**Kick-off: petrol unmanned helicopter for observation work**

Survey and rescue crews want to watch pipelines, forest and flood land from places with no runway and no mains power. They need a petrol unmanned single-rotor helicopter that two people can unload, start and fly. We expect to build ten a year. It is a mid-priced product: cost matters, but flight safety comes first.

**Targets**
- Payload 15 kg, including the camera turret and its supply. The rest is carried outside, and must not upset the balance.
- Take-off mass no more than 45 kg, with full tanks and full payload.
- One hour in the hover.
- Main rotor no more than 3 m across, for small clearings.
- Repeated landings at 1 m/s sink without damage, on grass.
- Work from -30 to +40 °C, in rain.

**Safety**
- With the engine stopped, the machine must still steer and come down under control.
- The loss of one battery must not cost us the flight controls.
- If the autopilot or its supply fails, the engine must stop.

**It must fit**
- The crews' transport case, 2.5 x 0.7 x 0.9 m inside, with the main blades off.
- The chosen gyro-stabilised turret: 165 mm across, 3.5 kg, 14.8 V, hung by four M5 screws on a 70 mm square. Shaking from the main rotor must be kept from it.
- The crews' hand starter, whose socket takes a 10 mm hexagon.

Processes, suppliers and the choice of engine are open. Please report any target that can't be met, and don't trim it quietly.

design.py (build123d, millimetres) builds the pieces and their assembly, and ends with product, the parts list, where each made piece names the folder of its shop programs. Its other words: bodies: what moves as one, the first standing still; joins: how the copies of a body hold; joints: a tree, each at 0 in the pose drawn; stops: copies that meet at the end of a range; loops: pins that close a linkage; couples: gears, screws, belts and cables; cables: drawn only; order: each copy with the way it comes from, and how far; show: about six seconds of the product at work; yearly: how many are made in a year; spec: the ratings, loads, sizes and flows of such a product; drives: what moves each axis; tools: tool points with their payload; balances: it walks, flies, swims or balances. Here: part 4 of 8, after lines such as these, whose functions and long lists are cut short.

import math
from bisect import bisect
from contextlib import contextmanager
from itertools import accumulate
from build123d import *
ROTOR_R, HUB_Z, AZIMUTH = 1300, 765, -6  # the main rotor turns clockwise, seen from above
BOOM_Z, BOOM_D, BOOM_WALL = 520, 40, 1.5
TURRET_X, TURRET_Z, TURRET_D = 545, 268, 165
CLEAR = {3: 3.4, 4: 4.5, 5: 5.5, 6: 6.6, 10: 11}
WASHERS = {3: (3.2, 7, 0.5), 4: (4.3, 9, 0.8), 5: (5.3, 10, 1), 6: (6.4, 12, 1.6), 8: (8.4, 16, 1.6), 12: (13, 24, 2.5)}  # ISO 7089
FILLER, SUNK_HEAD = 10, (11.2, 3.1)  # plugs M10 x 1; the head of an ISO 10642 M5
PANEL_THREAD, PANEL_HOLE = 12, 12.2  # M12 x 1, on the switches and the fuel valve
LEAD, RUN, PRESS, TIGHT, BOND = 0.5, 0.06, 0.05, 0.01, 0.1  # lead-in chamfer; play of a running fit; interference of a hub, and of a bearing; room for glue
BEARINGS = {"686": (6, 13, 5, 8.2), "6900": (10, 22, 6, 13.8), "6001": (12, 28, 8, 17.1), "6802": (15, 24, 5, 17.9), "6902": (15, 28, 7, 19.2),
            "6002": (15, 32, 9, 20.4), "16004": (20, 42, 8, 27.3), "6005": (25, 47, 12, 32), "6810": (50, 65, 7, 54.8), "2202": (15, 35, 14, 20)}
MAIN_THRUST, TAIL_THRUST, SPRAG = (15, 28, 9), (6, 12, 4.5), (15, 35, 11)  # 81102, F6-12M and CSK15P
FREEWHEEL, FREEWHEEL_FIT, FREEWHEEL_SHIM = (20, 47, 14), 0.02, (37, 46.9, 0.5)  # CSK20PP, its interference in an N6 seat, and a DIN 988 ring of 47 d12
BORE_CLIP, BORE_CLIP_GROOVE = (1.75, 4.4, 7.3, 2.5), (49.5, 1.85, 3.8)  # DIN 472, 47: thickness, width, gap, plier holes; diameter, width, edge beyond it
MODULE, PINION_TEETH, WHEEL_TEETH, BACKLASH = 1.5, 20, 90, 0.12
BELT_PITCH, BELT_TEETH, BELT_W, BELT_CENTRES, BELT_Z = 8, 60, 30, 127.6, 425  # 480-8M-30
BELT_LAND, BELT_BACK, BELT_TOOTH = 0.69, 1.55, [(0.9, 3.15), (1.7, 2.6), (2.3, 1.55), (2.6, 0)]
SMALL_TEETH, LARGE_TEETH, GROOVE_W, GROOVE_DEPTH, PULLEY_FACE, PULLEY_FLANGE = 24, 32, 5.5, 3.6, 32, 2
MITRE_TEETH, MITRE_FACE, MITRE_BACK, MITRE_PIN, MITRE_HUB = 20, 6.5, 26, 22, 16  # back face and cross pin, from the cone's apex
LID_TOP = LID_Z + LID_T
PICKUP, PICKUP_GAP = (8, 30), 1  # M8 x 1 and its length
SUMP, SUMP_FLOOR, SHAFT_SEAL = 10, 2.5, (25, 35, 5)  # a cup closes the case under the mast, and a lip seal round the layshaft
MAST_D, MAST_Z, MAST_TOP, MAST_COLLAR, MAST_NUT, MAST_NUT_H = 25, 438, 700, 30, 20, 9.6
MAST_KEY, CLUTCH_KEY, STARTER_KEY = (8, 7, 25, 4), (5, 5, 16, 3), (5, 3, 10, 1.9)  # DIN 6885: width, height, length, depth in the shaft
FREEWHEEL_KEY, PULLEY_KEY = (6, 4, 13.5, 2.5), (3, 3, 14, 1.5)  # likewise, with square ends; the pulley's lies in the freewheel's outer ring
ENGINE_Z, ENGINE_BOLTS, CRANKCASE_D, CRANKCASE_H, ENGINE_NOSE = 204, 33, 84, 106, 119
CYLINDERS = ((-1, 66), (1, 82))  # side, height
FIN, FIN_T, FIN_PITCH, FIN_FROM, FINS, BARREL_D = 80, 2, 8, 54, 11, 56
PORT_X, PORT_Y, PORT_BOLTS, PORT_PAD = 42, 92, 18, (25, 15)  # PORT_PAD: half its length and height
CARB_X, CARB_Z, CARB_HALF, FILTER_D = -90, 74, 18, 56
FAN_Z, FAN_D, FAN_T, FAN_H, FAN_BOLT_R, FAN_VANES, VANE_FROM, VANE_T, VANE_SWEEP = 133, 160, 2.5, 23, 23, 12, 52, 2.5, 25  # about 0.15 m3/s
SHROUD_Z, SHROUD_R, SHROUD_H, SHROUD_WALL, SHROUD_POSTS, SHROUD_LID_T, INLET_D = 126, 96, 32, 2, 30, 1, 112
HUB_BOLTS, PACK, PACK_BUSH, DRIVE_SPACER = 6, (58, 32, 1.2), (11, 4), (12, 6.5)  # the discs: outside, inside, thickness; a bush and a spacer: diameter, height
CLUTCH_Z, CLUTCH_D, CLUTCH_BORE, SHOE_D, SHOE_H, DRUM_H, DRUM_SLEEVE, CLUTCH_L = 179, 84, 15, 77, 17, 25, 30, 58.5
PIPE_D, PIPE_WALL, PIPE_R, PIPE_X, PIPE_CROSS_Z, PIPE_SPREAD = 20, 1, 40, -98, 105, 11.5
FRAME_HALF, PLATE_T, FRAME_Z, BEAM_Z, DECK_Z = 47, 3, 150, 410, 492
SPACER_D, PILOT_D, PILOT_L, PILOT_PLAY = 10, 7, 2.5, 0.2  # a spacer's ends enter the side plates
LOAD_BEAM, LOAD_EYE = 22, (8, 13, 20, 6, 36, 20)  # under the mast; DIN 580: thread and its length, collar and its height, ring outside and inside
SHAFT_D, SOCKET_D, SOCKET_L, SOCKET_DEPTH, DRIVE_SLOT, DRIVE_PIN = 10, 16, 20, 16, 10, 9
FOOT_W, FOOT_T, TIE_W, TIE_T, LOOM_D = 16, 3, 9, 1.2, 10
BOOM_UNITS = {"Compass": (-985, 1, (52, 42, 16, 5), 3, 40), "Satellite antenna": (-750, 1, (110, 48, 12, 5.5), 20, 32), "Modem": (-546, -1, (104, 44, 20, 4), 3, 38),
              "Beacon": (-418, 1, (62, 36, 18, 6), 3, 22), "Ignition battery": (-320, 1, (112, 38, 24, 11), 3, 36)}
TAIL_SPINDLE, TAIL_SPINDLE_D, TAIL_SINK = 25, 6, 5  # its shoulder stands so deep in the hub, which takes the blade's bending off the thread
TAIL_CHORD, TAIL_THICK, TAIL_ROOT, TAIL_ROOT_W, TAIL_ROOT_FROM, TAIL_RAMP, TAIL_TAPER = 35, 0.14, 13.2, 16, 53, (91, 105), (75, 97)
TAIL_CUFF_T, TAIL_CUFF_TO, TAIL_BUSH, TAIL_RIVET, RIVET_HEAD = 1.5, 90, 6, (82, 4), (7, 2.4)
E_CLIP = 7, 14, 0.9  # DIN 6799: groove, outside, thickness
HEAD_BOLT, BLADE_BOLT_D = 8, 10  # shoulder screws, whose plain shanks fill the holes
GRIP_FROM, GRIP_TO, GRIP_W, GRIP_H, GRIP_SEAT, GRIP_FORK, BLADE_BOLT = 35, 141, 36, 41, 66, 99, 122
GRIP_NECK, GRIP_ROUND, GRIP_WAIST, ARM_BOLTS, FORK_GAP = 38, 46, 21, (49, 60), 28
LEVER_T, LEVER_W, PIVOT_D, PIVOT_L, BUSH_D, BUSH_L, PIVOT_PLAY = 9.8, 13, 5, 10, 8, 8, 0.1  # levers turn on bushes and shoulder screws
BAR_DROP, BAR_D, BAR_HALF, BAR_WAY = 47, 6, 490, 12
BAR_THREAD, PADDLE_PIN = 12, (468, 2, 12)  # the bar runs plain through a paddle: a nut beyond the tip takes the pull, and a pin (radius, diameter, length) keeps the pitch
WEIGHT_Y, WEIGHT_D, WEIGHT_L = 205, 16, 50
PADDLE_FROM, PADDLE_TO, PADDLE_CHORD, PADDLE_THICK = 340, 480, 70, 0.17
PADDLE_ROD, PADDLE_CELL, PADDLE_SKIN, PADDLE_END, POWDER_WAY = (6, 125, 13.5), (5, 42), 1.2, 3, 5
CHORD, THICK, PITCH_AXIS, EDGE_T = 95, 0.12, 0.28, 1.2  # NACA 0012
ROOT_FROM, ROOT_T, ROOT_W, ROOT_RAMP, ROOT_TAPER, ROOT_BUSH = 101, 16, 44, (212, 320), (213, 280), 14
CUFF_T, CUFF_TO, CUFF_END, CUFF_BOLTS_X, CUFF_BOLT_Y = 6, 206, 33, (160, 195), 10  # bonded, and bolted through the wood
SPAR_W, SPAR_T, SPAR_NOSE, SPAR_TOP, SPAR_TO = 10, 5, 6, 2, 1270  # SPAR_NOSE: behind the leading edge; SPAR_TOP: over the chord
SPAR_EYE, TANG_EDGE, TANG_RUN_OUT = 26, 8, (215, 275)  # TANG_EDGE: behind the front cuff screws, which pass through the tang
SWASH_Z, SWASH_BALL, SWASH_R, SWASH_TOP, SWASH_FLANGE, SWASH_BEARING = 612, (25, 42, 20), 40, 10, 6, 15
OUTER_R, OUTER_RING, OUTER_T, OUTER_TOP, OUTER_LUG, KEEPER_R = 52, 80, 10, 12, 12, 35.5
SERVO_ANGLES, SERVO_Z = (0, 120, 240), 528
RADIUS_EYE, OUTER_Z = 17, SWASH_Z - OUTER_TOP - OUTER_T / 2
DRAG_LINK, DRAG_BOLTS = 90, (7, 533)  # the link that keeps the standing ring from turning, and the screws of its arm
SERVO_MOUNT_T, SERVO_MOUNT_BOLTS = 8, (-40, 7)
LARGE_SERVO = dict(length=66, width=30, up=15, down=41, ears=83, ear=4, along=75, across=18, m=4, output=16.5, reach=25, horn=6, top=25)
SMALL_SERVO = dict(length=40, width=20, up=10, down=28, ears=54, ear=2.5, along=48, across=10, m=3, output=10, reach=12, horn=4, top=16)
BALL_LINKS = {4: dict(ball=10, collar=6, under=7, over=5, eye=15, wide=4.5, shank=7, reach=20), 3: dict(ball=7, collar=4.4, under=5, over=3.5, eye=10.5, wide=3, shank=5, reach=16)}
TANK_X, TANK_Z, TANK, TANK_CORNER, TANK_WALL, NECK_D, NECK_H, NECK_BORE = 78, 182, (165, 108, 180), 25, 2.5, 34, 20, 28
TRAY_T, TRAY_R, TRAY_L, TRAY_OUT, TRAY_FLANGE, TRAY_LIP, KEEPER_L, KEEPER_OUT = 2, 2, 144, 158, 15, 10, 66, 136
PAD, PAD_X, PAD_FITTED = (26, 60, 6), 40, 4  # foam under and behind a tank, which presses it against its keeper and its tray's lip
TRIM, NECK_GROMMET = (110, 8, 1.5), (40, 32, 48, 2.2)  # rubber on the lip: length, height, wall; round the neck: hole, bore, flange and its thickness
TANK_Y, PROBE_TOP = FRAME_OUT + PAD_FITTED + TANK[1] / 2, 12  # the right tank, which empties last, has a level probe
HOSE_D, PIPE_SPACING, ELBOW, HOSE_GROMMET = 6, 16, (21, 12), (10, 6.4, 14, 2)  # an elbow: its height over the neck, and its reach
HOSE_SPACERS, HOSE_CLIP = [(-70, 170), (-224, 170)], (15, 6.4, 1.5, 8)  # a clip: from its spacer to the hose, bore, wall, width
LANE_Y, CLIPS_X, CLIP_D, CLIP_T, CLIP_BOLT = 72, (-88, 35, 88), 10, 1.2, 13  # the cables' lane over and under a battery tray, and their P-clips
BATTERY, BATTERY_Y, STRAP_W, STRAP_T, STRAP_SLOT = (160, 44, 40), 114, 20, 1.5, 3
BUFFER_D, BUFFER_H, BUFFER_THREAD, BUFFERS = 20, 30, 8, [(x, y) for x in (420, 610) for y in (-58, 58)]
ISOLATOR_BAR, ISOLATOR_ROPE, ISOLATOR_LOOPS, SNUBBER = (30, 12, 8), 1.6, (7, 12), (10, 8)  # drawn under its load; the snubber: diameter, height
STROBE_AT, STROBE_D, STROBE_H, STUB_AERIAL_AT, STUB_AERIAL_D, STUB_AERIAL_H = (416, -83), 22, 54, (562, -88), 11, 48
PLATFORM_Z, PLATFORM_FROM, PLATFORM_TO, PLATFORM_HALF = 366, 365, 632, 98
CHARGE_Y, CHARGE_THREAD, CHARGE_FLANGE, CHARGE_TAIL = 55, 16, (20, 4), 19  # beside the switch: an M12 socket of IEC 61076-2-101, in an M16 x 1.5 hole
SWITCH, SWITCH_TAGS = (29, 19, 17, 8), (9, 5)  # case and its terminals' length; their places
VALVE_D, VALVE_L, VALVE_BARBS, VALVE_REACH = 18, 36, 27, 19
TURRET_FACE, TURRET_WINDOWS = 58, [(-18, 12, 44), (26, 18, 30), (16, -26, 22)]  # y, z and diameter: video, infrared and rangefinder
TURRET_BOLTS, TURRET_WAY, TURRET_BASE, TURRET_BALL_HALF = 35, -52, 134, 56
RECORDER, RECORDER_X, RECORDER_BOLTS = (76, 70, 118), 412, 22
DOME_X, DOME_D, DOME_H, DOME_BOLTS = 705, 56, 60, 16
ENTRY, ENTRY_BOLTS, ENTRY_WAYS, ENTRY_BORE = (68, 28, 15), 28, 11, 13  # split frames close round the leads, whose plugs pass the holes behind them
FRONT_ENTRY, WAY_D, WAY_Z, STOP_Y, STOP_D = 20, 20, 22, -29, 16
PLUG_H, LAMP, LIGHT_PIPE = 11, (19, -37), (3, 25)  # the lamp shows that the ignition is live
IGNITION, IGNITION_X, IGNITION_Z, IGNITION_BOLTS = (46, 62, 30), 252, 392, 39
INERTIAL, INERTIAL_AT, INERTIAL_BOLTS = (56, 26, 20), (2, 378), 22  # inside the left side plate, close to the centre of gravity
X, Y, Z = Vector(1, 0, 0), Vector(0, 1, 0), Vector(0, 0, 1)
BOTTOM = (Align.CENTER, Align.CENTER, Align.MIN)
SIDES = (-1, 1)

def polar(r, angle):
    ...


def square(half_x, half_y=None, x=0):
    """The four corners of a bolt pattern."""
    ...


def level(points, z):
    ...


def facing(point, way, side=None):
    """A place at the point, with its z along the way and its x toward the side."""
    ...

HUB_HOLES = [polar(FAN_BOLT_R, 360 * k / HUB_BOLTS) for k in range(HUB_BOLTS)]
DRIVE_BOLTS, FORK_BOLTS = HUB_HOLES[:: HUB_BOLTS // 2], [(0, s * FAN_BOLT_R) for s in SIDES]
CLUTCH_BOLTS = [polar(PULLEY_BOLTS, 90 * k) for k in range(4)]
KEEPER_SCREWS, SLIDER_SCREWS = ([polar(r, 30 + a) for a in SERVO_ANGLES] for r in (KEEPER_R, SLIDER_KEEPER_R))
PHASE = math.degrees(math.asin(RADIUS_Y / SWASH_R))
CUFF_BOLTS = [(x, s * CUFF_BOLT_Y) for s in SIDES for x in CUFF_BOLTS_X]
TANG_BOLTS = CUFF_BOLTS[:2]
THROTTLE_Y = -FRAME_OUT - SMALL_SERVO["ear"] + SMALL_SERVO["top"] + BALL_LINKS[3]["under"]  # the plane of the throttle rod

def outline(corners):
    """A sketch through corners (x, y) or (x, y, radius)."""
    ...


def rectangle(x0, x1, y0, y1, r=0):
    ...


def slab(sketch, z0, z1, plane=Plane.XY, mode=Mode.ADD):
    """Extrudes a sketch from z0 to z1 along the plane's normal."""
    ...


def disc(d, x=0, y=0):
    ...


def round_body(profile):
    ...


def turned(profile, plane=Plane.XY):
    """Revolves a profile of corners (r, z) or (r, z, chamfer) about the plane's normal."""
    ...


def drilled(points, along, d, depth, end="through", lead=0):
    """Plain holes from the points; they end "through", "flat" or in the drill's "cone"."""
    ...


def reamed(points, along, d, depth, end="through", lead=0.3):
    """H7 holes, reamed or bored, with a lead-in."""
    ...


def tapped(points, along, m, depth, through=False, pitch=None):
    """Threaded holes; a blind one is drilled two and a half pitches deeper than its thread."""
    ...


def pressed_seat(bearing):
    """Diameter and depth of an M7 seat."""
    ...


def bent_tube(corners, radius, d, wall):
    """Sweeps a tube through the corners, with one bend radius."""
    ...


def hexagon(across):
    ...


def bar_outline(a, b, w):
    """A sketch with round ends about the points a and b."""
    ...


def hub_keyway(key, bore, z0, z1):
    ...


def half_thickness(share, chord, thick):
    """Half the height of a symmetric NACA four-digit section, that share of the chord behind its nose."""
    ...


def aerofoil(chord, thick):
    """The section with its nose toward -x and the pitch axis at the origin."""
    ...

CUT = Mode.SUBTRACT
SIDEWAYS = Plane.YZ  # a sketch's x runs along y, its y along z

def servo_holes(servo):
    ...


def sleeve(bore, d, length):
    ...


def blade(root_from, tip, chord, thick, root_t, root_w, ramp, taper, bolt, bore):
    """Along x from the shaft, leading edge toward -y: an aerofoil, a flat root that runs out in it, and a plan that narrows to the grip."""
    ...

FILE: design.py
def make_bar_weight():
    r, half, bore = WEIGHT_D / 2, WEIGHT_L / 2, BAR_D / 2 + 0.05
    with BuildPart() as weight:
        turned([(0, -half), (bore + 1.5, -half), (r, -half + 12), (r, half - 12), (bore + 1.5, half), (0, half)])
        drilled([(0, 0, half)], -Z, 2 * bore, WEIGHT_L)
        tapped([(0, r, 0)], -Y, 4, r - bore + 1, through=True)
    return weight.part


def paddle_cell():
    """The section of the hollow behind a paddle's bar."""
    near, far = PADDLE_CELL
    room = lambda y: half_thickness(PITCH_AXIS + y / PADDLE_CHORD, PADDLE_CHORD, PADDLE_THICK) - PADDLE_SKIN
    upper, lower = ([Vector(y, s * room(y)) for y in (near, (near + far) / 2, far)] for s in (1, -1))
    return Face(Wire([Edge.make_three_point_arc(*upper), Edge.make_line(upper[2], lower[2]), Edge.make_three_point_arc(*lower[::-1]), Edge.make_line(lower[0], upper[0])]))


def make_paddle():
    """Along x from the mast, leading edge toward -y. The holes in the hollow's ends let out powder and rain."""
    (d, length, ahead), span, high = PADDLE_ROD, PADDLE_TO - PADDLE_FROM, half_thickness(PITCH_AXIS, PADDLE_CHORD, PADDLE_THICK)
    with BuildPart() as paddle:
        slab(aerofoil(PADDLE_CHORD, PADDLE_THICK), PADDLE_FROM, PADDLE_TO, SIDEWAYS)
        slab(rectangle(PADDLE_FROM, PADDLE_TO, -PITCH_AXIS * PADDLE_CHORD - 1, (1 - PITCH_AXIS) * PADDLE_CHORD + 1, 10), -PADDLE_CHORD, PADDLE_CHORD, mode=Mode.INTERSECT)
        slab(paddle_cell(), PADDLE_FROM + PADDLE_END, PADDLE_TO - PADDLE_END, SIDEWAYS, CUT)
        slab(disc(POWDER_WAY, PADDLE_CELL[0] + 2 * POWDER_WAY) + disc(BAR_D + 2 * BOND) + disc(d - 2, -ahead), PADDLE_FROM, PADDLE_TO, SIDEWAYS, CUT)
        slab(disc(d + 2 * BOND, -ahead), PADDLE_FROM, PADDLE_TO - (span - length) / 2, SIDEWAYS, CUT)
        drilled([(PADDLE_PIN[0], 0, high + 0.2)], -Z, PADDLE_PIN[1], 2 * high + 0.4)
    return paddle.part


def make_paddle_weight():
    """Bonded into a paddle's nose from the root, so that its pull seats it on the end of its hole."""
    d, length, _ = PADDLE_ROD
    with BuildPart() as weight:
        slab(disc(d), 0, length)
    return weight.part


def spar_plan(gap=0):
    """An eye round the root bush, a tang, and a strip; or the groove that is so much wider."""
    front, r, edge, (near, far) = SPAR_NOSE - PITCH_AXIS * CHORD, SPAR_EYE / 2, TANG_EDGE - CUFF_BOLT_Y, TANG_RUN_OUT
    with BuildSketch() as plan:
        add(outline([(BLADE_BOLT - r, -r, r - 1), (far - 20, front, 100), (SPAR_TO, front, 2.5), (SPAR_TO, front + SPAR_W, 2.5), (far, front + SPAR_W, 100), (near, edge, 100),
                     (CUFF_BOLTS_X[0] - 8, edge, 20), (BLADE_BOLT + 8, r, 10), (BLADE_BOLT - r, r, r - 1)]))
        if gap:
            offset(amount=gap)
    return plan.sketch


def main_blade_shape():
    with BuildPart() as part:
        add(blade(ROOT_FROM + 4, ROTOR_R, CHORD, THICK, ROOT_T, ROOT_W, ROOT_RAMP, ROOT_TAPER, BLADE_BOLT, ROOT_BUSH))
        drilled(level(CUFF_BOLTS, ROOT_T / 2), -Z, 5.1, ROOT_T)
    return part.part


def make_main_blade():
    with BuildPart() as part:
        add(main_blade_shape())
        slab(spar_plan(BOND), -ROOT_T / 2, SPAR_TOP, mode=CUT)
    return part.part


def make_blade_spar():
    """Primed, and bonded into its groove. It hangs on the root bush and two of the cuffs' screws, so that no glue is needed to keep it on the rotor."""
    with BuildPart() as spar:
        slab(spar_plan(), 0, SPAR_T)
        reamed([(BLADE_BOLT, 0, SPAR_T)], -Z, ROOT_BUSH, SPAR_T)
        drilled(level(TANG_BOLTS, SPAR_T), -Z, 5.1, SPAR_T)
    return spar.part


def make_groove_filler():
    """Poured over the spar, round waxed pins in the holes; then faired, and painted with the blade."""
    with BuildPart() as filler:
        add(main_blade_shape())
        slab(spar_plan(BOND), -ROOT_T, SPAR_TOP - SPAR_T, mode=Mode.INTERSECT)
    return filler.part

def make_root_cuff():
    """On each face of a blade's root, etched and primed for the glue. Its countersunk screws go into the threads of the other cuff, which lies turned over."""
    half, end = ROOT_W / 2 - 1, CUFF_END / 2
    side = [(ROOT_FROM + 6, half, 12), (CUFF_BOLTS_X[0], half, 100), (CUFF_TO, end, 5)]
    with BuildPart() as cuff:
        slab(outline([(x, -y, r) for x, y, r in side] + side[::-1]), 0, CUFF_T)
        drilled([(BLADE_BOLT, 0, CUFF_T)], -Z, ROOT_BUSH + BOND, CUFF_T)
        drilled([(x, CUFF_BOLT_Y, CUFF_T) for x in CUFF_BOLTS_X], -Z, 5.1, CUFF_T, lead=(SUNK_HEAD[0] - 5.1) / 2)
        tapped([(x, -CUFF_BOLT_Y, CUFF_T) for x in CUFF_BOLTS_X], -Z, 5, CUFF_T, through=True)
    return cuff.part


def make_root_bush():
    return sleeve(BLADE_BOLT_D + RUN, ROOT_BUSH - BOND, FORK_GAP)


# ---- Swashplate
def swash_balls():
    """The angles of the turning ring's balls: radius link, mixer link, radius link, mixer link."""
    return [180 - PHASE + 90 * k for k in range(4)]


def make_swash_inner():
    """The turning ring, about the centre of its ball."""
    seat, width, flange = (SWASH_BALL[1] - PRESS) / 2, SWASH_BALL[2] / 2, SWASH_R - BALL_LINKS[4]["under"]
    r, low = (BEARINGS["6810"][0] + TIGHT) / 2, -SWASH_BEARING - BEARINGS["6810"][2]
    with BuildPart() as ring:
        turned([(seat + 0.5, low - 5), (r, low - 5, LEAD), (r, low - 2.15), (r - 1.5, low - 2.15), (r - 1.5, low), (r, low), (r, -SWASH_BEARING), (r + 2, -SWASH_BEARING), (r + 2, -SWASH_FLANGE),
                (flange, -SWASH_FLANGE, LEAD), (flange, SWASH_TOP, 2), (seat, SWASH_TOP, LEAD), (seat, -width), (seat - 2, -width), (seat - 2, -width - 3)])  # groove to DIN 471
        for angle in swash_balls():
            way = Vector(*polar(1, angle))
            tapped([way * flange], -way, 4, flange - seat + 0.5, through=True)
    return ring.part


def make_swash_outer():
    """The standing ring, about the centre of the ball."""
    seat, width = pressed_seat("6810")
    lug, low, middle = OUTER_R - BALL_LINKS[4]["under"], -OUTER_TOP - OUTER_T, -OUTER_TOP - OUTER_T / 2
    with BuildPart() as ring:
        with BuildSketch(Plane.XY.offset(low)):
            Circle(OUTER_RING / 2)
            for angle in (*SERVO_ANGLES, 180):
                add(Rot(0, 0, angle) * rectangle(0, lug, -OUTER_LUG / 2, OUTER_LUG / 2, 2))
        extrude(amount=OUTER_T)
        reamed([(0, 0, low)], Z, seat, width, "flat", 0.2)
        slab(disc(seat - 4), low, -OUTER_TOP, mode=CUT)
        for angle in (*SERVO_ANGLES, 180):
            way = Vector(*polar(1, angle))
            tapped([way * lug + middle * Z], -way, 4, 9.2)
        tapped(level(KEEPER_SCREWS, low), Z, 4, OUTER_T, through=True)
    return ring.part


def make_drag_link_arm():
    """Flat: x across, y the height."""
    half, z = DRAG_BOLTS[0] + 7, DRAG_BOLTS[1]
    with BuildPart() as arm:
        slab(outline([(-half, z - 7, 4), (half, z - 7, 4), (half + 8, z + 16, 10), (DRAG_LINK + 9, OUTER_Z - 6, 6), (DRAG_LINK + 4, OUTER_Z + 9, 6), (0, z + 24, 10), (-half, z + 7, 6)]), 0, PLATE_T)
        drilled([(s * DRAG_BOLTS[0], z, PLATE_T) for s in SIDES] + [(DRAG_LINK, OUTER_Z, PLATE_T)], -Z, CLEAR[4], PLATE_T)
    return arm.part


def make_servo_mount():
    """In its servo's frame: a U that stands on the lid."""
    servo, foot = LARGE_SERVO, SERVO_Z - LID_TOP
    near, far, top = servo["output"] + 0.5, servo["output"] - servo["length"] - 0.5, -servo["width"] / 2
    with BuildPart() as mount:
        slab(outline([(far - 10, top, 2), (far, top), (far, -top + 2, 3.5), (near, -top + 2, 3.5), (near, top), (near + 10, top, 2), (near + 10, foot - 6, 6), (near - 2, foot, 3),
                      (far + 2, foot, 3), (far - 10, foot - 6, 6)]), -SERVO_MOUNT_T, 0)
        tapped(level(servo_holes(servo), 0), -Z, 4, SERVO_MOUNT_T, through=True)
        tapped([(x, foot, -SERVO_MOUNT_T / 2) for x in SERVO_MOUNT_BOLTS], -Y, 4, 11)
    return mount.part


# ---- Standard parts
CAP_HEADS = {3: (5.5, 2.5), 4: (7, 3), 5: (8.5, 4), 6: (10, 5), 10: (16, 8)}  # ISO 4762: head, key
BUTTON_HEADS = {3: (5.7, 1.65, 2), 4: (7.6, 2.2, 2.5)}  # ISO 7380: head, height, key
# Shoulder screws, by their diameter: the shoulder's length, thread and its length, head and its height, key
SHOULDER_SCREWS = {PIVOT_D: (PIVOT_L, 4, 8, 9, 4, 2.5), TAIL_SPINDLE_D: (TAIL_SPINDLE, 5, 7.5, 10, 4.5, 3), HEAD_BOLT: (35, 6, 11, 13, 5.5, 4), BLADE_BOLT_D: (40, 8, 13, 16, 7, 5)}
LOCK_NUTS = {3: (5.5, 2.4, 4), 4: (7, 3.2, 5), 5: (8, 4.7, 6.2), 6: (10, 5.2, 7), 8: (13, 6.8, 9.2)}  # ISO 10511: across flats, hexagon, height


def socket_screw(m, length, head, key):
    """head: its profile from the bearing face's rim to the top."""
    with BuildPart() as screw:
        add(round_body([(0, -length), (m / 2, -length, 0.1 * m), (m / 2, 0), *head, (0, head[-1][1])]))
        slab(hexagon(key), 0.45 * head[-1][1], head[-1][1], mode=CUT)
    return screw.part


def cap_screw(m, length):
    d, key = CAP_HEADS[m]
    return socket_screw(m, length, [(d / 2, 0), (d / 2, m, 0.1 * m)], key)


def button_screw(m, length):
    d, k, key = BUTTON_HEADS[m]
    return socket_screw(m, length, [(d / 2, 0), (d / 2, 0.2 * k), (0.42 * d, 0.6 * k), (0.62 * key, k)], key)


def countersunk_screw(length):
    """An M5, from the top of its head."""
    d, k = SUNK_HEAD
    with BuildPart() as screw:
        add(round_body([(0, -length), (2.5, -length, 0.5), (2.5, -k), (d / 2, 0), (0, 0)]))
        slab(hexagon(3), -2, 0, mode=CUT)
    return screw.part


def make_load_eye():
    """From the collar's face."""
    m, length, collar, high, outside, inside = LOAD_EYE
    with BuildPart() as eye:
        add(round_body([(0, -length), (m / 2, -length, 0.8), (m / 2, 0), (collar / 2, 0), (collar / 2, high / 2), (collar / 2 - 3, high), (0, high)]))
        with Locations(Pos(0, 0, outside / 2 + 0.5) * Rot(90, 0, 0)):
            Torus((outside + inside) / 4, (outside - inside) / 4)
    return eye.part


def tapping_screw():
    with BuildPart() as screw:
        add(round_body([(0, -9.5), (0.3, -9.5), (1.45, -7.2), (1.45, 0), (2.75, 0), (2.75, 1.4), (1.8, 2.4), (0, 2.4)]))
        slab(rectangle(-1.4, 1.4, -0.35, 0.35) + rectangle(-0.35, 0.35, -1.4, 1.4), 1, 2.4, mode=CUT)
    return screw.part


def set_screw(m, length):
    with BuildPart() as screw:
        add(round_body([(0, -length), (m / 2, -length, 0.12 * m), (m / 2, 0), (0, 0)]))
        slab(hexagon(m / 2), -2, 0, mode=CUT)
    return screw.part


def nut(m, across, height, top=0):
    with BuildPart() as part:
        slab(hexagon(across), 0, height)
        if top:
            add(round_body([(0, height), (0.47 * across, height), (0.4 * across, top), (0, top)]))
        slab(disc(m), 0, top or height, mode=CUT)
    return part.part


def lock_nut(m):
    return nut(m, *LOCK_NUTS[m])


def pin(d, length, z=0):
    with BuildPart() as part:
        add(round_body([(0, z), (d / 2, z, 0.1 * d), (d / 2, z + length, 0.1 * d), (0, z + length)]))
    return part.part


def ring(bore, d, width, z=0):
    with BuildPart() as part:
        slab(disc(d) - disc(bore), z, z + width)
    return part.part


def spring_pin(d, length):
    with BuildPart() as part:
        slab(disc(d) - disc(0.6 * d) - rectangle(0, d, -0.15, 0.15), -length / 2, length / 2)
    return part.part


def make_tail_rivet():
    """As set, from under its first head."""
    r, (head, high) = TAIL_RIVET[1] / 2, RIVET_HEAD
    dome = [(head / 2, 0), (0.38 * head, 0.55 * high), (0.2 * head, 0.88 * high), (0, high)]
    with BuildPart() as rivet:
        add(round_body([(r, -TAIL_ROOT), (r, 0), *dome, *((x, -TAIL_ROOT - z) for x, z in dome[::-1])]))
    return rivet.part


def shoulder_screw(d):
    """From the shoulder's end, at its shortest."""
    length, m, thread, head, high, key = SHOULDER_SCREWS[d]
    with BuildPart() as screw:
        add(round_body([(0, -thread), (m / 2, -thread, 0.4), (m / 2, 0), (d / 2, 0), (d / 2, length), (head / 2, length), (head / 2, length + high, 0.4), (0, length + high)]))
        slab(hexagon(key), length + 0.45 * high, length + high, mode=CUT)
    return screw.part


def raceway(r, width, play):
    """The groove of an inner ring, or with play the row of balls that runs in it."""
    low, high = width / 3 + play, 2 * width / 3 - play
    return [(r + play, low), (r - 0.4 + play, low), (r - 0.4 + play, high), (r + play, high)]


def inner_ring(size):
    bore, _, width, shoulder = BEARINGS[size]
    with BuildPart() as part:
        add(round_body([(bore / 2, 0), (shoulder / 2, 0), *raceway(shoulder / 2, width, 0), (shoulder / 2, width), (bore / 2, width)]))
    return part.part


def outer_ring(size):
    """With its balls and seals, which lie 0.3 behind its faces."""
    bore, d, width, shoulder = BEARINGS[size]
    seal, inside = d / 2 - 0.12 * (d - bore), shoulder / 2 + RUN
    with BuildPart() as part:
        add(round_body([(inside, 0.3), (seal, 0.3), (seal, 0), (d / 2, 0), (d / 2, width), (seal, width), (seal, width - 0.3), (inside, width - 0.3), *raceway(shoulder / 2, width, RUN)[::-1]]))
    return part.part


def thrust_race(size):
    """The washer that the grip bears on, with the balls or rollers in their cage."""
    bore, d, height = size
    with BuildPart() as part:
        slab(disc(d) - disc(bore + 0.4), 0, 0.3 * height)
        slab(disc(d - 1.5) - disc(bore + 1.5), 0.3 * height, 0.7 * height - 0.02)
    return part.part


def thrust_washer(size):
    bore, d, height = size
    return ring(bore + 0.02, d, 0.3 * height, 0.7 * height)


def sprag_rings(size):
    """Both rings, with the shields 0.4 behind their faces."""
    bore, d, width = size
    inner, outer = bore / 2 + 3, d / 2 - 2.5
    return round_body([(bore / 2, 0, 0.3), (inner, 0), (inner, 0.4), (outer, 0.4), (outer, 0), (d / 2, 0, 0.3), (d / 2, width, 0.3), (outer, width), (outer, width - 0.4),
                       (inner, width - 0.4), (inner, width), (bore / 2, width, 0.3)])


def make_sprag_bearing():
    with BuildPart() as part:
        add(sprag_rings(SPRAG))
        hub_keyway(STARTER_KEY, SPRAG[0], 0, SPRAG[2])
    return part.part


def make_main_sprag_bearing():
    """The autorotation freewheel, with a keyway in each ring."""
    (bore, d, width), (key, _, _, depth) = FREEWHEEL, PULLEY_KEY
    with BuildPart() as part:
        add(sprag_rings(FREEWHEEL))
        hub_keyway(FREEWHEEL_KEY, bore, 0, width)
        slab(rectangle(d / 2 - depth, d, -key / 2, key / 2), 0, width, mode=CUT)
    return part.part


def make_pulley_circlip():
    """Sprung into its groove, with its gap at -y."""
    (t, width, gap, hole), d = BORE_CLIP, BORE_CLIP_GROOVE[0]
    eyes = [(s * (gap / 2 + hole), width - d / 2) for s in SIDES]
    with BuildPart() as clip:
        slab(disc(d) - disc(d - 1.6 * width, 0, -0.2 * width) - rectangle(-gap / 2 - hole, gap / 2 + hole, -d, 0), 0, t)
        for x, y in eyes:
            slab(disc(2 * hole, x, y), 0, t)
            slab(disc(hole, x, y), 0, t, mode=CUT)
    return clip.part


def make_shaft_seal():
    """Its lip is drawn a little closer than the sleeve that it runs on."""
    bore, d, width = SHAFT_SEAL
    with BuildPart() as seal:
        add(round_body([(bore / 2 + 0.6, 0), (d / 2 + 0.1, 0), (d / 2 + 0.1, width, 0.4), (d / 2 - 1.3, width), (d / 2 - 1.3, 1.5), (bore / 2 + 1.8, 1.5), (bore / 2 + 1.8, width - 0.5),
                        (bore / 2 + 0.6, width - 0.5), (bore / 2 - 0.3, width - 1.5)]))
    return seal.part


def make_mast_nut():
    with BuildPart() as part:
        add(round_body([(MAST_NUT / 2, 0), (13.5, 0, 1), (13.5, 3), (16, 3), (16, MAST_NUT_H - 1.5), (14, MAST_NUT_H), (MAST_NUT / 2, MAST_NUT_H)]))
        with PolarLocations(16, 4):
            Box(4, 4, 2 * MAST_NUT_H, mode=CUT)
    return part.part


def parallel_key(size):
    width, height, length, _ = size
    with BuildPart() as key:
        slab(bar_outline((0, width / 2), (0, length - width / 2), width - 0.02), 0, height, SIDEWAYS)
    return key.part


def square_key(size):
    width, height, length, _ = size
    with BuildPart() as key:
        Box(height, width - 0.02, length, align=(Align.MIN, Align.CENTER, Align.MIN))
        chamfer(key.edges(), 0.2)
    return key.part


def e_clip():
    groove, d, t = E_CLIP
    with BuildPart() as clip:
        slab(disc(d) - disc(groove) - rectangle(0, d, -0.435 * groove, 0.435 * groove), 0, t)
    return clip.part


def make_cable_clip():
    """On its face, under the loop's centre; its legs point along x."""
    r, end = CLIP_D / 2 + CLIP_T, CLIP_BOLT + 5
    with BuildPart() as clip:
        slab(outline([(end, 0), (end, 2 * CLIP_T), (r, 2 * CLIP_T), (r, 2 * r, r), (-r, 2 * r, r), (-r, 0, r)]) - disc(CLIP_D, 0, r), -5, 5, Plane.XZ)
        slab(disc(WASHERS[4][0], CLIP_BOLT), 0, 2 * CLIP_T, mode=CUT)
    return clip.part


def make_tank_pad():
    with BuildPart() as pad:
        Box(*PAD, align=BOTTOM)
    return pad.part


def make_edge_trim():
    """About the top of the lip that it sits on."""
    length, height, wall = TRIM
    half = TRAY_T / 2
    with BuildPart() as trim:
        slab(rectangle(-half - wall, half + wall, wall - height, wall, 0.5) - rectangle(-half, half, -height, 0), -length / 2, length / 2, SIDEWAYS)
    return trim.part


def make_swash_circlip():
    with BuildPart() as clip:
        slab(disc(55, 0, 1) + rectangle(-8, 8, -30, -20, 3) - disc(47) - rectangle(-3, 3, -31, 0), 0, 2)
    return clip.part


def screw_plug(vent):
    with BuildPart() as plug:
        add(round_body([(0, -4), (5, -4, 0.5), (5, 0), (7, 0), (7, 3 + vent, 0.5), (0, 3 + vent)]))
        slab(hexagon(5), vent, 3 + vent, mode=CUT)
        if vent:
            slab(disc(2), -4, vent, mode=CUT)
    return plug.part


def make_sight_glass():
    """A hexagon plug with a window."""
    with BuildPart() as plug:
        add(round_body([(3.5, -7), (FILLER / 2, -7, 0.5), (FILLER / 2, 0), (3.5, 0)]))
        slab(hexagon(14), 0, 5)
        slab(disc(8), 3, 5, mode=CUT)
    return plug.part


def make_rotor_pickup():
    """From its sensing face; its lead leaves the other end."""
    d, length = PICKUP
    return pin(d, length)


def o_ring(squeezed_bore, cord):
    with BuildPart() as part:
        Torus(squeezed_bore / 2 + cord / 2, cord / 2)
    return part.part


def grommet(size, panel):
    """From the panel's face."""
    hole, bore, flange, t = size
    with BuildPart() as part:
        add(round_body([(bore / 2, t, 0.4), (flange / 2, t, 0.8), (flange / 2, 0), (hole / 2, 0), (hole / 2, -panel), (hole / 2 + 0.8, -panel), (hole / 2 + 0.8, -panel - t, 0.8),
                        (bore / 2, -panel - t, 0.4)]))
    return part.part


def make_cable_frame():
    """Two halves, which the screws close round slit rubber inserts."""
    long, wide, high = ENTRY
    with BuildPart() as frame:
        slab(rectangle(-long / 2, long / 2, -wide / 2, wide / 2, 3), 0, high)
        chamfer(frame.edges().group_by(Axis.Z)[-1], 0.8)
        for side in SIDES:
            slab(rectangle(side * 1, side * (2 * ENTRY_WAYS - 1), 1 - ENTRY_WAYS, ENTRY_WAYS - 1, 1), high - 2, high, mode=CUT)
            slab(disc(ENTRY_BORE, side * ENTRY_WAYS) + disc(CLEAR[4], side * ENTRY_BOLTS), 0, high, mode=CUT)
    return frame.part


def make_light_pipe():
    d, length = LIGHT_PIPE
    with BuildPart() as part:
        add(round_body([(0, -length), (d / 2, -length, 0.3), (d / 2, 0), (d / 2 + 1, 0), (d / 2 + 1, 1, 0.5), (0, 1)]))
    return part.part


def make_clinch_nut():
    with BuildPart() as part:
        add(round_body([(1.5, -0.9), (2.1, -0.9), (2.1, 0), (3.15, 0), (3.15, 1.5), (1.5, 1.5)]))
    return part.part


def make_rubber_mount():
    r = BUFFER_D / 2
    with BuildPart() as part:
        half = [(0, BUFFER_THREAD), (3, BUFFER_THREAD), (3, 0), (r, 0), (r, 3)]
        add(round_body([*half, (r - 1, BUFFER_H / 2), *((x, BUFFER_H - z) for x, z in half[::-1])]))
    return part.part


def make_nose_isolator():
    """Two bars on four loops of wire rope; a rubber snubber between them takes a hard landing."""
    (long, wide, high), (d, tall) = ISOLATOR_BAR, SNUBBER
    with BuildPart() as isolator:
        for z in (0, BUFFER_H - high):
            slab(rectangle(-long / 2, long / 2, -wide / 2, wide / 2, 1), z, z + high)
        with Locations(*(facing((s * x, 0, BUFFER_H / 2), X, Z) for x in ISOLATOR_LOOPS for s in SIDES)):
            Torus((BUFFER_H - high) / 2, ISOLATOR_ROPE / 2)
        add(round_body([(0, high), (d / 2, high), (d / 4, high + tall), (0, high + tall)]))
        drilled([(0, 0, 0)], Z, 6, high - 0.4, "flat")
        drilled([BUFFER_H * Z], -Z, 6, high - 0.4, "flat")
    return isolator.part


def make_hose_clip():
    """About the spacer that it snaps onto, z; the hose lies along y."""
    off, bore, wall, wide = HOSE_CLIP
    with BuildPart() as clip:
        slab(disc(SPACER_D + 2 * wall) - disc(SPACER_D) - rectangle(-SPACER_D, 0, -0.44 * SPACER_D, 0.44 * SPACER_D), -wide / 2, wide / 2)
        slab(disc(bore + 2 * wall, off) - disc(bore, off) - rectangle(off, off + bore, -0.38 * bore, 0.38 * bore), -wide / 2, wide / 2, Plane.XZ)
        slab(disc(5), SPACER_D / 2 + 0.3, off - bore / 2 - 0.3, SIDEWAYS)
    return clip.part


def link_ball(m):
    size = BALL_LINKS[m]
    with BuildPart() as ball:
        Sphere(size["ball"] / 2)
        slab(disc(size["collar"]), -size["under"], size["over"])
        slab(disc(m + 0.1), -size["under"], size["over"], mode=CUT)
    return ball.part


def link_socket(m, span=0):
    """An eye about z with its tapped shank along x; with a span, two eyes on one bar."""
    size = BALL_LINKS[m]
    half = size["wide"] / 2
    with BuildPart() as socket:
        slab(disc(size["eye"]), -half, half)
        if span:
            slab(disc(size["eye"], span) + rectangle(0, span, -2.2, 2.2), -half, half)
        else:
            add(round_body([(0, 0), (half - 0.2, 0), (half - 0.2, size["eye"] / 2 - 1), (size["shank"] / 2, size["reach"] / 2), (size["shank"] / 2, size["reach"]), (m / 2, size["reach"]),
                            (m / 2, size["reach"] / 2), (0, size["reach"] / 2)]).moved(SIDEWAYS.location))
        with Locations(*{(0, 0), (span, 0)}):
            Sphere(size["ball"] / 2 + 0.03, mode=CUT)
    return socket.part


def make_swash_ball():
    bore, d, width = SWASH_BALL
    with BuildPart() as ball:
        Sphere(17.75)
        slab(disc(d) - disc(bore + 0.02), -width / 2, width / 2, mode=Mode.INTERSECT)
    return ball.part


def make_swash_ball_seat():
    bore, d, width = SWASH_BALL
    with BuildPart() as seat:
        add(round_body([(bore / 2, -width / 2), (d / 2, -width / 2, 0.5), (d / 2, width / 2 - 2, 0.5), (bore / 2, width / 2 - 2)]))
        Sphere(17.8, mode=CUT)
        slab(disc(32.5), -width, width, mode=CUT)
    return seat.part


def make_mitre_gear():
    """From its cone's apex, with its hub toward +z, a tooth and the pin's hole on +x."""
    r = MODULE * MITRE_TEETH / 2
    cone, lean = r * math.sqrt(2), math.sqrt(0.5)
    toe = 1 - MITRE_FACE / cone
    flank = [(-1.25 * MODULE, 1.42), (-0.5 * MODULE, 1.33), (0, 1.11), (0.5 * MODULE, 0.83), (MODULE, 0.45)]  # height over the pitch cone and half the width, at the heel
    heel = [Vector(r + h * lean, s * w, r - h * lean) for s in SIDES for h, w in ([(-2.4, 1.42)] + flank)[::-s]]
    root = (r + flank[0][0] * lean, r - flank[0][0] * lean)
    with BuildPart() as gear:
        tooth = Solid.make_loft([Wire.make_polygon([p * k for p in heel]) for k in (1, toe)], ruled=True)
        add(round_body([(SHAFT_D / 2, MITRE_BACK, 0.3), (MITRE_HUB / 2, MITRE_BACK, 0.5), (MITRE_HUB / 2, root[1] + 2), (root[0] - 1.5, root[1] + 2), (root[0] + 0.1, root[1] + 0.1),
                        (root[0] * toe - 0.1, root[1] * toe - 0.1), (SHAFT_D / 2, root[1] * toe - 0.1, 0.3)]))
        add([tooth.rotate(Axis.Z, 360 * k / MITRE_TEETH) for k in range(MITRE_TEETH)])
        slab(disc(3, 0, MITRE_PIN), -MITRE_HUB, MITRE_HUB, SIDEWAYS, CUT)
    return gear.part


def belt_run():
    """The pitch radii of the two pulleys, the angle of the belt's straight runs, and their length."""
    r1, r2 = (n * BELT_PITCH / 2 / math.pi for n in (SMALL_TEETH, LARGE_TEETH))
    a = math.asin((r1 - r2) / BELT_CENTRES)
    return r1, r2, a, BELT_CENTRES * math.cos(a)


def belt_point(s, h=0):
    """The point s along the belt, clockwise from where it leaves the small pulley, and h outside its pitch line."""
    r1, r2, a, run = belt_run()
    wrap = r2 * (math.pi - 2 * a)
    if s < run:
        return Vector((r1 + h) * math.sin(a) + s * math.cos(a), (r1 + h) * math.cos(a) - s * math.sin(a))
    if s < run + wrap:
        return Vector(BELT_CENTRES, 0) + Vector(*polar(r2 + h, 90 - math.degrees(a + (s - run) / r2)))
    if s < 2 * run + wrap:
        p = belt_point(2 * run + wrap - s - 1e-9, h)
        return Vector(p.X, -p.Y)
    return Vector(*polar(r1 + h, math.degrees(a - (s - 2 * run - wrap) / r1) - 90))


def make_drive_belt():
    r1, r2, a, run = belt_run()
    tooth = [(s * u, -BELT_LAND - depth) for s in SIDES for u, depth in BELT_TOOTH[::s]]
    first = run + r2 * (math.pi / 2 - a)  # a tooth lies on the line through both pulleys
    inside = [belt_point((first + k * BELT_PITCH + u) % (BELT_TEETH * BELT_PITCH), h) for k in range(BELT_TEETH) for u, h in tooth]
    start, end = belt_point(0, BELT_BACK), belt_point(run - 1e-9, BELT_BACK)
    flip = lambda p: Vector(p.X, -p.Y)
    back = Wire([Edge.make_line(start, end), Edge.make_three_point_arc(end, (BELT_CENTRES + r2 + BELT_BACK, 0), flip(end)), Edge.make_line(flip(end), flip(start)),
                 Edge.make_three_point_arc(flip(start), (-r1 - BELT_BACK, 0), start)])
    with BuildPart() as belt:
        slab(Face(back, [Wire.make_polygon(inside)]), -BELT_W / 2, BELT_W / 2)
    return belt.part


# ---- Bought units
def servo_case(size):
    """About its output, z, from the underside of its ears; the long end lies toward -x."""
    near, half = size["output"], size["width"] / 2
    middle = near - size["length"] / 2
    with BuildPart() as case:
        slab(rectangle(near - size["length"], near, -half, half, 2.5), -size["down"], size["up"])
        slab(rectangle(middle - size["ears"] / 2, middle + size["ears"] / 2, -half + 1, half - 1, 2), 0, size["ear"])
        slab(disc(0.6 * size["width"]), size["up"], size["up"] + 1.5)
        slab(disc(0.27 * size["width"] + RUN), size["up"] - 6, size["up"] + 1.5, mode=CUT)
        slab(disc(0.5 * size["width"]), size["up"] - 8.1, size["up"] - 5.9, mode=CUT)
        drilled(level(servo_holes(size), size["ear"]), -Z, size["m"] + 0.3, size["ear"])
    return case.part


def servo_horn(size):
    """The output shaft with its horn, which points toward -x."""
    low, reach, hub = size["top"] - size["horn"], size["reach"], 0.25 * size["width"]
    with BuildPart() as horn:
        slab(disc(0.27 * size["width"]), size["up"] - 6, low)
        slab(disc(0.5 * size["width"] - 0.2), size["up"] - 8, size["up"] - 6)
        slab(disc(2 * hub) + bar_outline((0, 0), (-reach, 0), 2 * size["m"] + 1), low, size["top"])
        slab(disc(size["m"], -reach), low, size["top"], mode=CUT)
    return horn.part


def make_engine():
    """A flat twin two-stroke, about its crankshaft, from its rear face."""
    r, (long, high) = CRANKCASE_D / 2, PORT_PAD
    with BuildPart() as engine:
        slab(rectangle(-r, r, -r, r, 9), 0, 12)
        add(round_body([(0, 12), (r - 3, 12), (r, 24), (r, CRANKCASE_H), (26, ENGINE_NOSE - 8), (26, ENGINE_NOSE), (0, ENGINE_NOSE)]))
        for x, y in square(SHROUD_POSTS):
            slab(disc(10, x, y), CRANKCASE_H - 12, SHROUD_Z)
        for side, height in CYLINDERS:
            across = Plane((0, 0, height), X, side * Y)
            slab(disc(BARREL_D), 0, FIN_FROM + FINS * FIN_PITCH - 8, across)
            slab(rectangle(-32, 32, -32, 32, 8), r - 12, r + 6, across)
            for k in range(FINS):
                half = FIN / 2 - 4 * max(2 - k, k - FINS + 3, 0)
                slab(rectangle(-half, half, -half, half, 14), FIN_FROM + k * FIN_PITCH - FIN_T, FIN_FROM + k * FIN_PITCH, across)
            slab(Pos(side * PORT_Y, height) * rectangle(-long, long, -high, high, 8), 0, PORT_X, SIDEWAYS)
            drilled([(PORT_X, side * PORT_Y, height)], -X, PIPE_D - 2 * PIPE_WALL, 16, "flat")
            drilled([(PORT_X, side * PORT_Y + s * PORT_BOLTS, height) for s in SIDES], -X, 5, 12, "flat")
        slab(rectangle(-24, 24, CARB_Z - 24, CARB_Z + 24, 6), CARB_X + CARB_HALF, 0, SIDEWAYS)  # reed valve block
        slab(rectangle(-r + 4, -20, -7, 7, 2), ENGINE_NOSE - 22, ENGINE_NOSE + 1)  # Hall pickup
        add(round_body([(0, 13), (10.03, 13), (10.03, 44), (36, 44), (36, 104), (10.03, 104), (10.03, ENGINE_NOSE + 1), (0, ENGINE_NOSE + 1)]), mode=CUT)
        drilled(level(square(ENGINE_BOLTS), 0), Z, 6, 12, "flat")
        drilled(level(square(SHROUD_POSTS), SHROUD_Z), -Z, 4, 10, "flat")
    return engine.part


def make_crankshaft():
    """With its webs, and the propeller hub that such an engine is sold with."""
    top = FAN_Z + FAN_T + 2
    with BuildPart() as crank:
        add(round_body([(0, 14), (10, 14), (10, 44.1), (34, 44.1), (34, 56), (10, 56), (10, 92), (34, 92), (34, 103.9), (10, 103.9), (10, ENGINE_NOSE + 2), (33, ENGINE_NOSE + 2, 2),
                        (33, FAN_Z, 1), (10, FAN_Z), (10, top, 1), (0, top)]))
        drilled(level(HUB_HOLES, FAN_Z), -Z, 5, 11, "flat")
    return crank.part


def make_disc_pack():
    """Thin stainless discs, held together by four bushes."""
    (outside, inside, t), (d, high) = PACK, PACK_BUSH
    with BuildPart() as discs:
        slab(disc(outside) - disc(inside), (high - t) / 2, (high + t) / 2)
        for x, y in DRIVE_BOLTS + FORK_BOLTS:
            slab(disc(d, x, y), 0, high)
        drilled(level(DRIVE_BOLTS + FORK_BOLTS, high), -Z, 5.1, high)
    return discs.part


def make_carburettor():
    """With its air filter, in the engine's frame."""
    with BuildPart() as carb:
        slab(rectangle(-CARB_HALF, CARB_HALF, CARB_Z - CARB_HALF, CARB_Z + CARB_HALF, 4), CARB_X - CARB_HALF, CARB_X + CARB_HALF, SIDEWAYS)
        add(round_body([(0, -CARB_HALF), (14, -CARB_HALF), (14, -CARB_HALF - 8), (FILTER_D / 2, -CARB_HALF - 8, 3), (FILTER_D / 2, -CARB_HALF - 34, 8), (0, -CARB_HALF - 34)]).moved(
            facing((CARB_X, 0, CARB_Z), X)))
        slab(disc(5, CARB_X), CARB_Z - CARB_HALF - 10, CARB_Z)  # fuel nipple
        slab(disc(6 + RUN, CARB_X, CARB_Z), -12, CARB_HALF, Plane.XZ, CUT)
        slab(disc(22.4, CARB_X, CARB_Z), -6.1, 6.1, Plane.XZ, CUT)
    return carb.part


def make_throttle_lever():
    """About its spindle, z, from the carburettor's middle."""
    top, reach = -THROTTLE_Y - BALL_LINKS[3]["under"], SMALL_SERVO["reach"]
    with BuildPart() as lever_:
        slab(disc(6), -11, top)
        slab(rectangle(-11, 11, -0.6, 0.6), -6, 6)
        slab(disc(10) + bar_outline((0, 0), (-reach, 0), 7), top - 5, top)
        slab(disc(3, -reach), top - 5, top, mode=CUT)
    return lever_.part


def make_plug_cap():
    with BuildPart() as cap:
        add(round_body([(0, 0), (7, 0), (7, 6), (10, 6), (10, 30, 3), (0, 30)]))
        slab(disc(10, 0, 21), 0, 22, SIDEWAYS)
    return cap.part


def make_clutch_shoes():
    """The centrifugal clutch's hub with its three lined shoes, drawn engaged; its sleeve carries the drum."""
    with BuildPart() as shoes:
        slab(disc(SHOE_D), 0, SHOE_H)
        for k in range(3):
            turn = Rot(0, 0, 120 * k)
            slab(turn * ((disc(46) - disc(42)) & outline([(0, 0), (60, 0), (60, 60), (-8, 60)]) + rectangle(21, SHOE_D, -2, 0)), 0, SHOE_H, mode=CUT)
        slab(disc(20), 0, CLUTCH_L)
        slab(disc(CLUTCH_BORE), 0, CLUTCH_L, mode=CUT)
        hub_keyway(CLUTCH_KEY, CLUTCH_BORE, 0, SHOE_H - 0.3)
    return shoes.part


def make_clutch_drum():
    top, web = DRUM_H - 1, SHOE_H + 0.5
    with BuildPart() as drum:
        add(round_body([(SHOE_D / 2, -1), (CLUTCH_D / 2, -1), (CLUTCH_D / 2, top, 2), (DRUM_SLEEVE / 2, top), (DRUM_SLEEVE / 2, top + PULLEY_FLANGE + PULLEY_FACE, 0.5),
                        (10.02, top + PULLEY_FLANGE + PULLEY_FACE), (10.02, web), (SHOE_D / 2, web)]))
        drilled(level(CLUTCH_BOLTS, top), -Z, 4, top - web)
    return drum.part


def make_ignition_module():
    w, h, deep = IGNITION
    with BuildPart() as module:
        slab(rectangle(-w / 2, w / 2, -h / 2, h / 2, 4), 0, deep)
        chamfer(module.edges().group_by(Axis.Z)[-1], 1.5)
        slab(bar_outline((0, -IGNITION_BOLTS), (0, IGNITION_BOLTS), 14), 0, 2)
        drilled([(0, s * IGNITION_BOLTS, 2) for s in SIDES], -Z, CLEAR[5], 2)
    return module.part


def make_inertial_unit():
    """From its mounting face."""
    long, wide, high = INERTIAL
    with BuildPart() as unit:
        slab(rectangle(-long / 2, long / 2, -wide / 2, wide / 2, 3), 0, high)
        chamfer(unit.edges().group_by(Axis.Z)[-1], 1)
        drilled([(s * INERTIAL_BOLTS, 0, 0) for s in SIDES], Z, 4, 9, "flat")
    return unit.part


def make_charging_socket():
    """From the panel's front."""
    (flange, high), r = CHARGE_FLANGE, CHARGE_THREAD / 2
    with BuildPart() as socket:
        add(round_body([(0, -CHARGE_TAIL), (3.5, -CHARGE_TAIL), (3.5, 4 - CHARGE_TAIL), (r, 4 - CHARGE_TAIL, 0.8), (r, 0), (flange / 2, 0), (flange / 2, high, 0.5), (6, high), (6, -5), (4.2, -5),
                        (4.2, high - 1), (0, high - 1)]))
        drilled(level(square(1.95), high - 1), -Z, 1, 7, "flat")
    return socket.part


def make_socket_cap():
    """From the socket's face."""
    with BuildPart() as cap:
        add(round_body([(4.5, -6), (6, -6, 0.5), (6, 0), (7.5, 0), (7.5, 7, 1), (0, 7), (0, 0), (4.5, 0)]))
    return cap.part


def make_stop_button():
    with BuildPart() as button:
        add(round_body([(0, -16), (7, -16), (7, -6), (STOP_D / 2, -6), (STOP_D / 2, 0), (10, 0), (10, 3), (6, 3), (6, 8), (12, 8), (12, 14, 3), (0, 14)]))
    return button.part

def make_switch():
    """From the panel's back. Its lever has to be pulled out before it will move."""
    long, wide, deep, tags = SWITCH
    with BuildPart() as switch:
        slab(rectangle(-long / 2, long / 2, -wide / 2, wide / 2, 2), -deep, 0)
        add(round_body([(0, 0), (PANEL_THREAD / 2, 0), (PANEL_THREAD / 2, 11, 0.5), (2.5, 11), (2.5, 14), (4.5, 14, 0.5), (4.5, 26, 2), (0, 26)]))
        for x, y in square(*SWITCH_TAGS):
            slab(rectangle(x - 0.4, x + 0.4, y - 3.15, y + 3.15), -deep - tags, -deep)
    return switch.part


def make_fuel_valve():
    """From the panel's back. The filling nozzle shuts off the carburettor and opens the way to the tanks."""
    with BuildPart() as valve:
        add(round_body([(0, -VALVE_L), (VALVE_D / 2, -VALVE_L, 1), (VALVE_D / 2, 0), (PANEL_THREAD / 2, 0), (PANEL_THREAD / 2, 11, 0.5), (3, 11), (3, 6), (0, 6)]))
        slab(disc(4, 0, -VALVE_BARBS), -VALVE_REACH, VALVE_REACH, SIDEWAYS)
        slab(disc(3, 0, -VALVE_BARBS), -VALVE_REACH, VALVE_REACH, SIDEWAYS, CUT)
    return valve.part


def pack(size, r=4):
    with BuildPart() as part:
        Box(*size, align=BOTTOM)
        fillet(part.edges(), r)
    return part.part


def make_battery_strap():
    (length, _, height), t = BATTERY, STRAP_T
    with BuildPart() as strap:
        loop = lambda by: outline([(-length / 2 - by, -TRAY_T - by, 0.5 + by), (length / 2 + by, -TRAY_T - by, 0.5 + by), (length / 2 + by, height + by, 4 + by), (-length / 2 - by, height + by, 4 + by)])
        slab(loop(t) - loop(0), -STRAP_W / 2, STRAP_W / 2, Plane.XZ)
    return strap.part


def tank_stopper(probe):
    """An expanding bung, drawn 2 over the neck that squeezes it, with a vent and a feed pipe that reaches the tank's floor; from the neck's top. The elbows point toward -y."""
    floor, (high, reach) = TANK_WALL + 5 - TANK[2] - NECK_H, ELBOW
    with BuildPart() as stopper:
        add(round_body([(0, -15), (NECK_BORE / 2 + 1, -15, 2), (NECK_BORE / 2 + 1, 0), (NECK_D / 2, 0), (NECK_D / 2, 5, 1), (4, 5), (4, 8), (0, 8)]))
        for x, low in ((-PIPE_SPACING / 2, floor), (PIPE_SPACING / 2, -18)):
            slab(disc(3.5, x), -15, 5, mode=CUT)
            bent_tube([(x, 0, low), (x, 0, high), (x, -reach, high)], 5, 4, 0.5)
        if probe:
            slab(disc(6, 0, 8), floor, PROBE_TOP)
    return stopper.part


def make_recorder():
    """From its top."""
    length, width, height = RECORDER
    with BuildPart() as recorder:
        slab(rectangle(-length / 2, length / 2, -width / 2, width / 2, 8), -height, 0)
        fillet(recorder.edges().group_by(Axis.Z)[0], 5)
        drilled([(0, s * RECORDER_BOLTS, 0) for s in SIDES], -Z, 5, 10, "flat")
    return recorder.part


def make_dome_antenna():
    r = DOME_D / 2
    with BuildPart() as dome:
        revolve(Plane.XZ * outline([(0, 0), (r, 0), (r, DOME_H, r - 6), (0, DOME_H)]))
        drilled([(0, s * DOME_BOLTS, 0) for s in SIDES], Z, 4, 10, "flat")
    return dome.part


def make_strobe():
    """A stem, and a cap round the lamp."""
    r, cap = STROBE_D / 2, 0.6 * STROBE_H
    with BuildPart() as strobe:
        revolve(Plane.XZ * outline([(0, 0), (r - 1, 0), (r - 1, cap), (r, cap), (r, STROBE_H, r - 4), (0, STROBE_H)]))
        drilled([(0, 0, 0)], Z, 6, BUFFER_THREAD, "flat")
    return strobe.part


def make_stub_aerial():
    """Its lead leaves through the stud."""
    r = STUB_AERIAL_D / 2
    with BuildPart() as aerial:
        revolve(Plane.XZ * outline([(0, -12), (3, -12), (3, 0), (r, 0), (r - 1, STUB_AERIAL_H, r - 2), (0, STUB_AERIAL_H)]))
    return aerial.part


def make_turret_base():
    """From its mounting face; the pan bearing and the slip ring are inside."""
    with BuildPart() as base:
        add(round_body([(0, 0), (TURRET_BASE / 2, 0), (TURRET_BASE / 2, -13, 1), (30, -13), (30, -20), (40, -20), (40, -25), (0, -25)]))
        drilled(level(square(TURRET_BOLTS), 0), -Z, 5, 10, "flat")
    return base.part


def make_turret_yoke():
    """About the ball's centre."""
    r, top = TURRET_D / 2, PLATFORM_Z - TURRET_Z - 13.1
    with BuildPart() as yoke:
        revolve(Plane.XZ * outline([(0, -42), (r - 12, -42), (r, -8, 60), (r, top, 12), (0, top)]))
        half = TURRET_BALL_HALF + 1
        slab(disc(TURRET_D - 4) + rectangle(-r - 1, r + 1, -r, 30), -half, half, Plane.XZ, CUT)
        slab(outline([(-r, -45), (-r, 24), (-48, 10, 20), (-34, -45, 25)]), -r, r, Plane.XZ, CUT)
        slab(outline([(r, -45), (34, -45, 25), (48, 10, 20), (r, 24)]), -r, r, Plane.XZ, CUT)
        slab(disc(30.1), -half - 12, half + 12, Plane.XZ, CUT)
        add(round_body([(0, top), (30.05, top), (30.05, top - 6.8), (40.05, top - 6.8), (40.05, top - 12), (0, top - 12)]), mode=CUT)
    return yoke.part


def make_turret_ball():
    r = TURRET_D / 2 - 4
    with BuildPart() as ball:
        Sphere(r)
        slab(rectangle(-r - 1, TURRET_FACE, -TURRET_BALL_HALF, TURRET_BALL_HALF), -r - 1, r + 1, mode=Mode.INTERSECT)
        slab(disc(30), -TURRET_BALL_HALF - 12.9, TURRET_BALL_HALF + 12.9, Plane.XZ)
        for y, z, d in TURRET_WINDOWS:
            slab(disc(d, y, z), TURRET_FACE - 4, TURRET_FACE, SIDEWAYS, CUT)
    return ball.part


def window(k):
    y, z, d = TURRET_WINDOWS[k]
    with BuildPart() as glass:
        slab(disc(d, y, z), TURRET_FACE - 4, TURRET_FACE - 1, SIDEWAYS)
    return glass.part


def unit_foot(half):
    slab(rectangle(-FOOT_W / 2, FOOT_W / 2, BOOM_D / 2 - 3, BOOM_D / 2 + FOOT_T, 1) - disc(BOOM_D), -half, half, SIDEWAYS)


def boom_unit(name):
    """About the boom's axis: a saddle foot for the ties, a stand, and the case."""
    _, _, (length, width, height, r), stand, ties = BOOM_UNITS[name]
    low = BOOM_D / 2 + FOOT_T
    with BuildPart() as unit:
        with Locations((0, 0, low + stand)):
            Box(length, width, height, align=BOTTOM)
        fillet(unit.edges(), r)
        slab(rectangle(-min(ties, length / 2) + TIE_W, min(ties, length / 2) - TIE_W, -FOOT_W / 2 + 1, FOOT_W / 2 - 1), low - 1, low + stand + 1)
        unit_foot(ties + TIE_W / 2 + 2)
    return unit.part
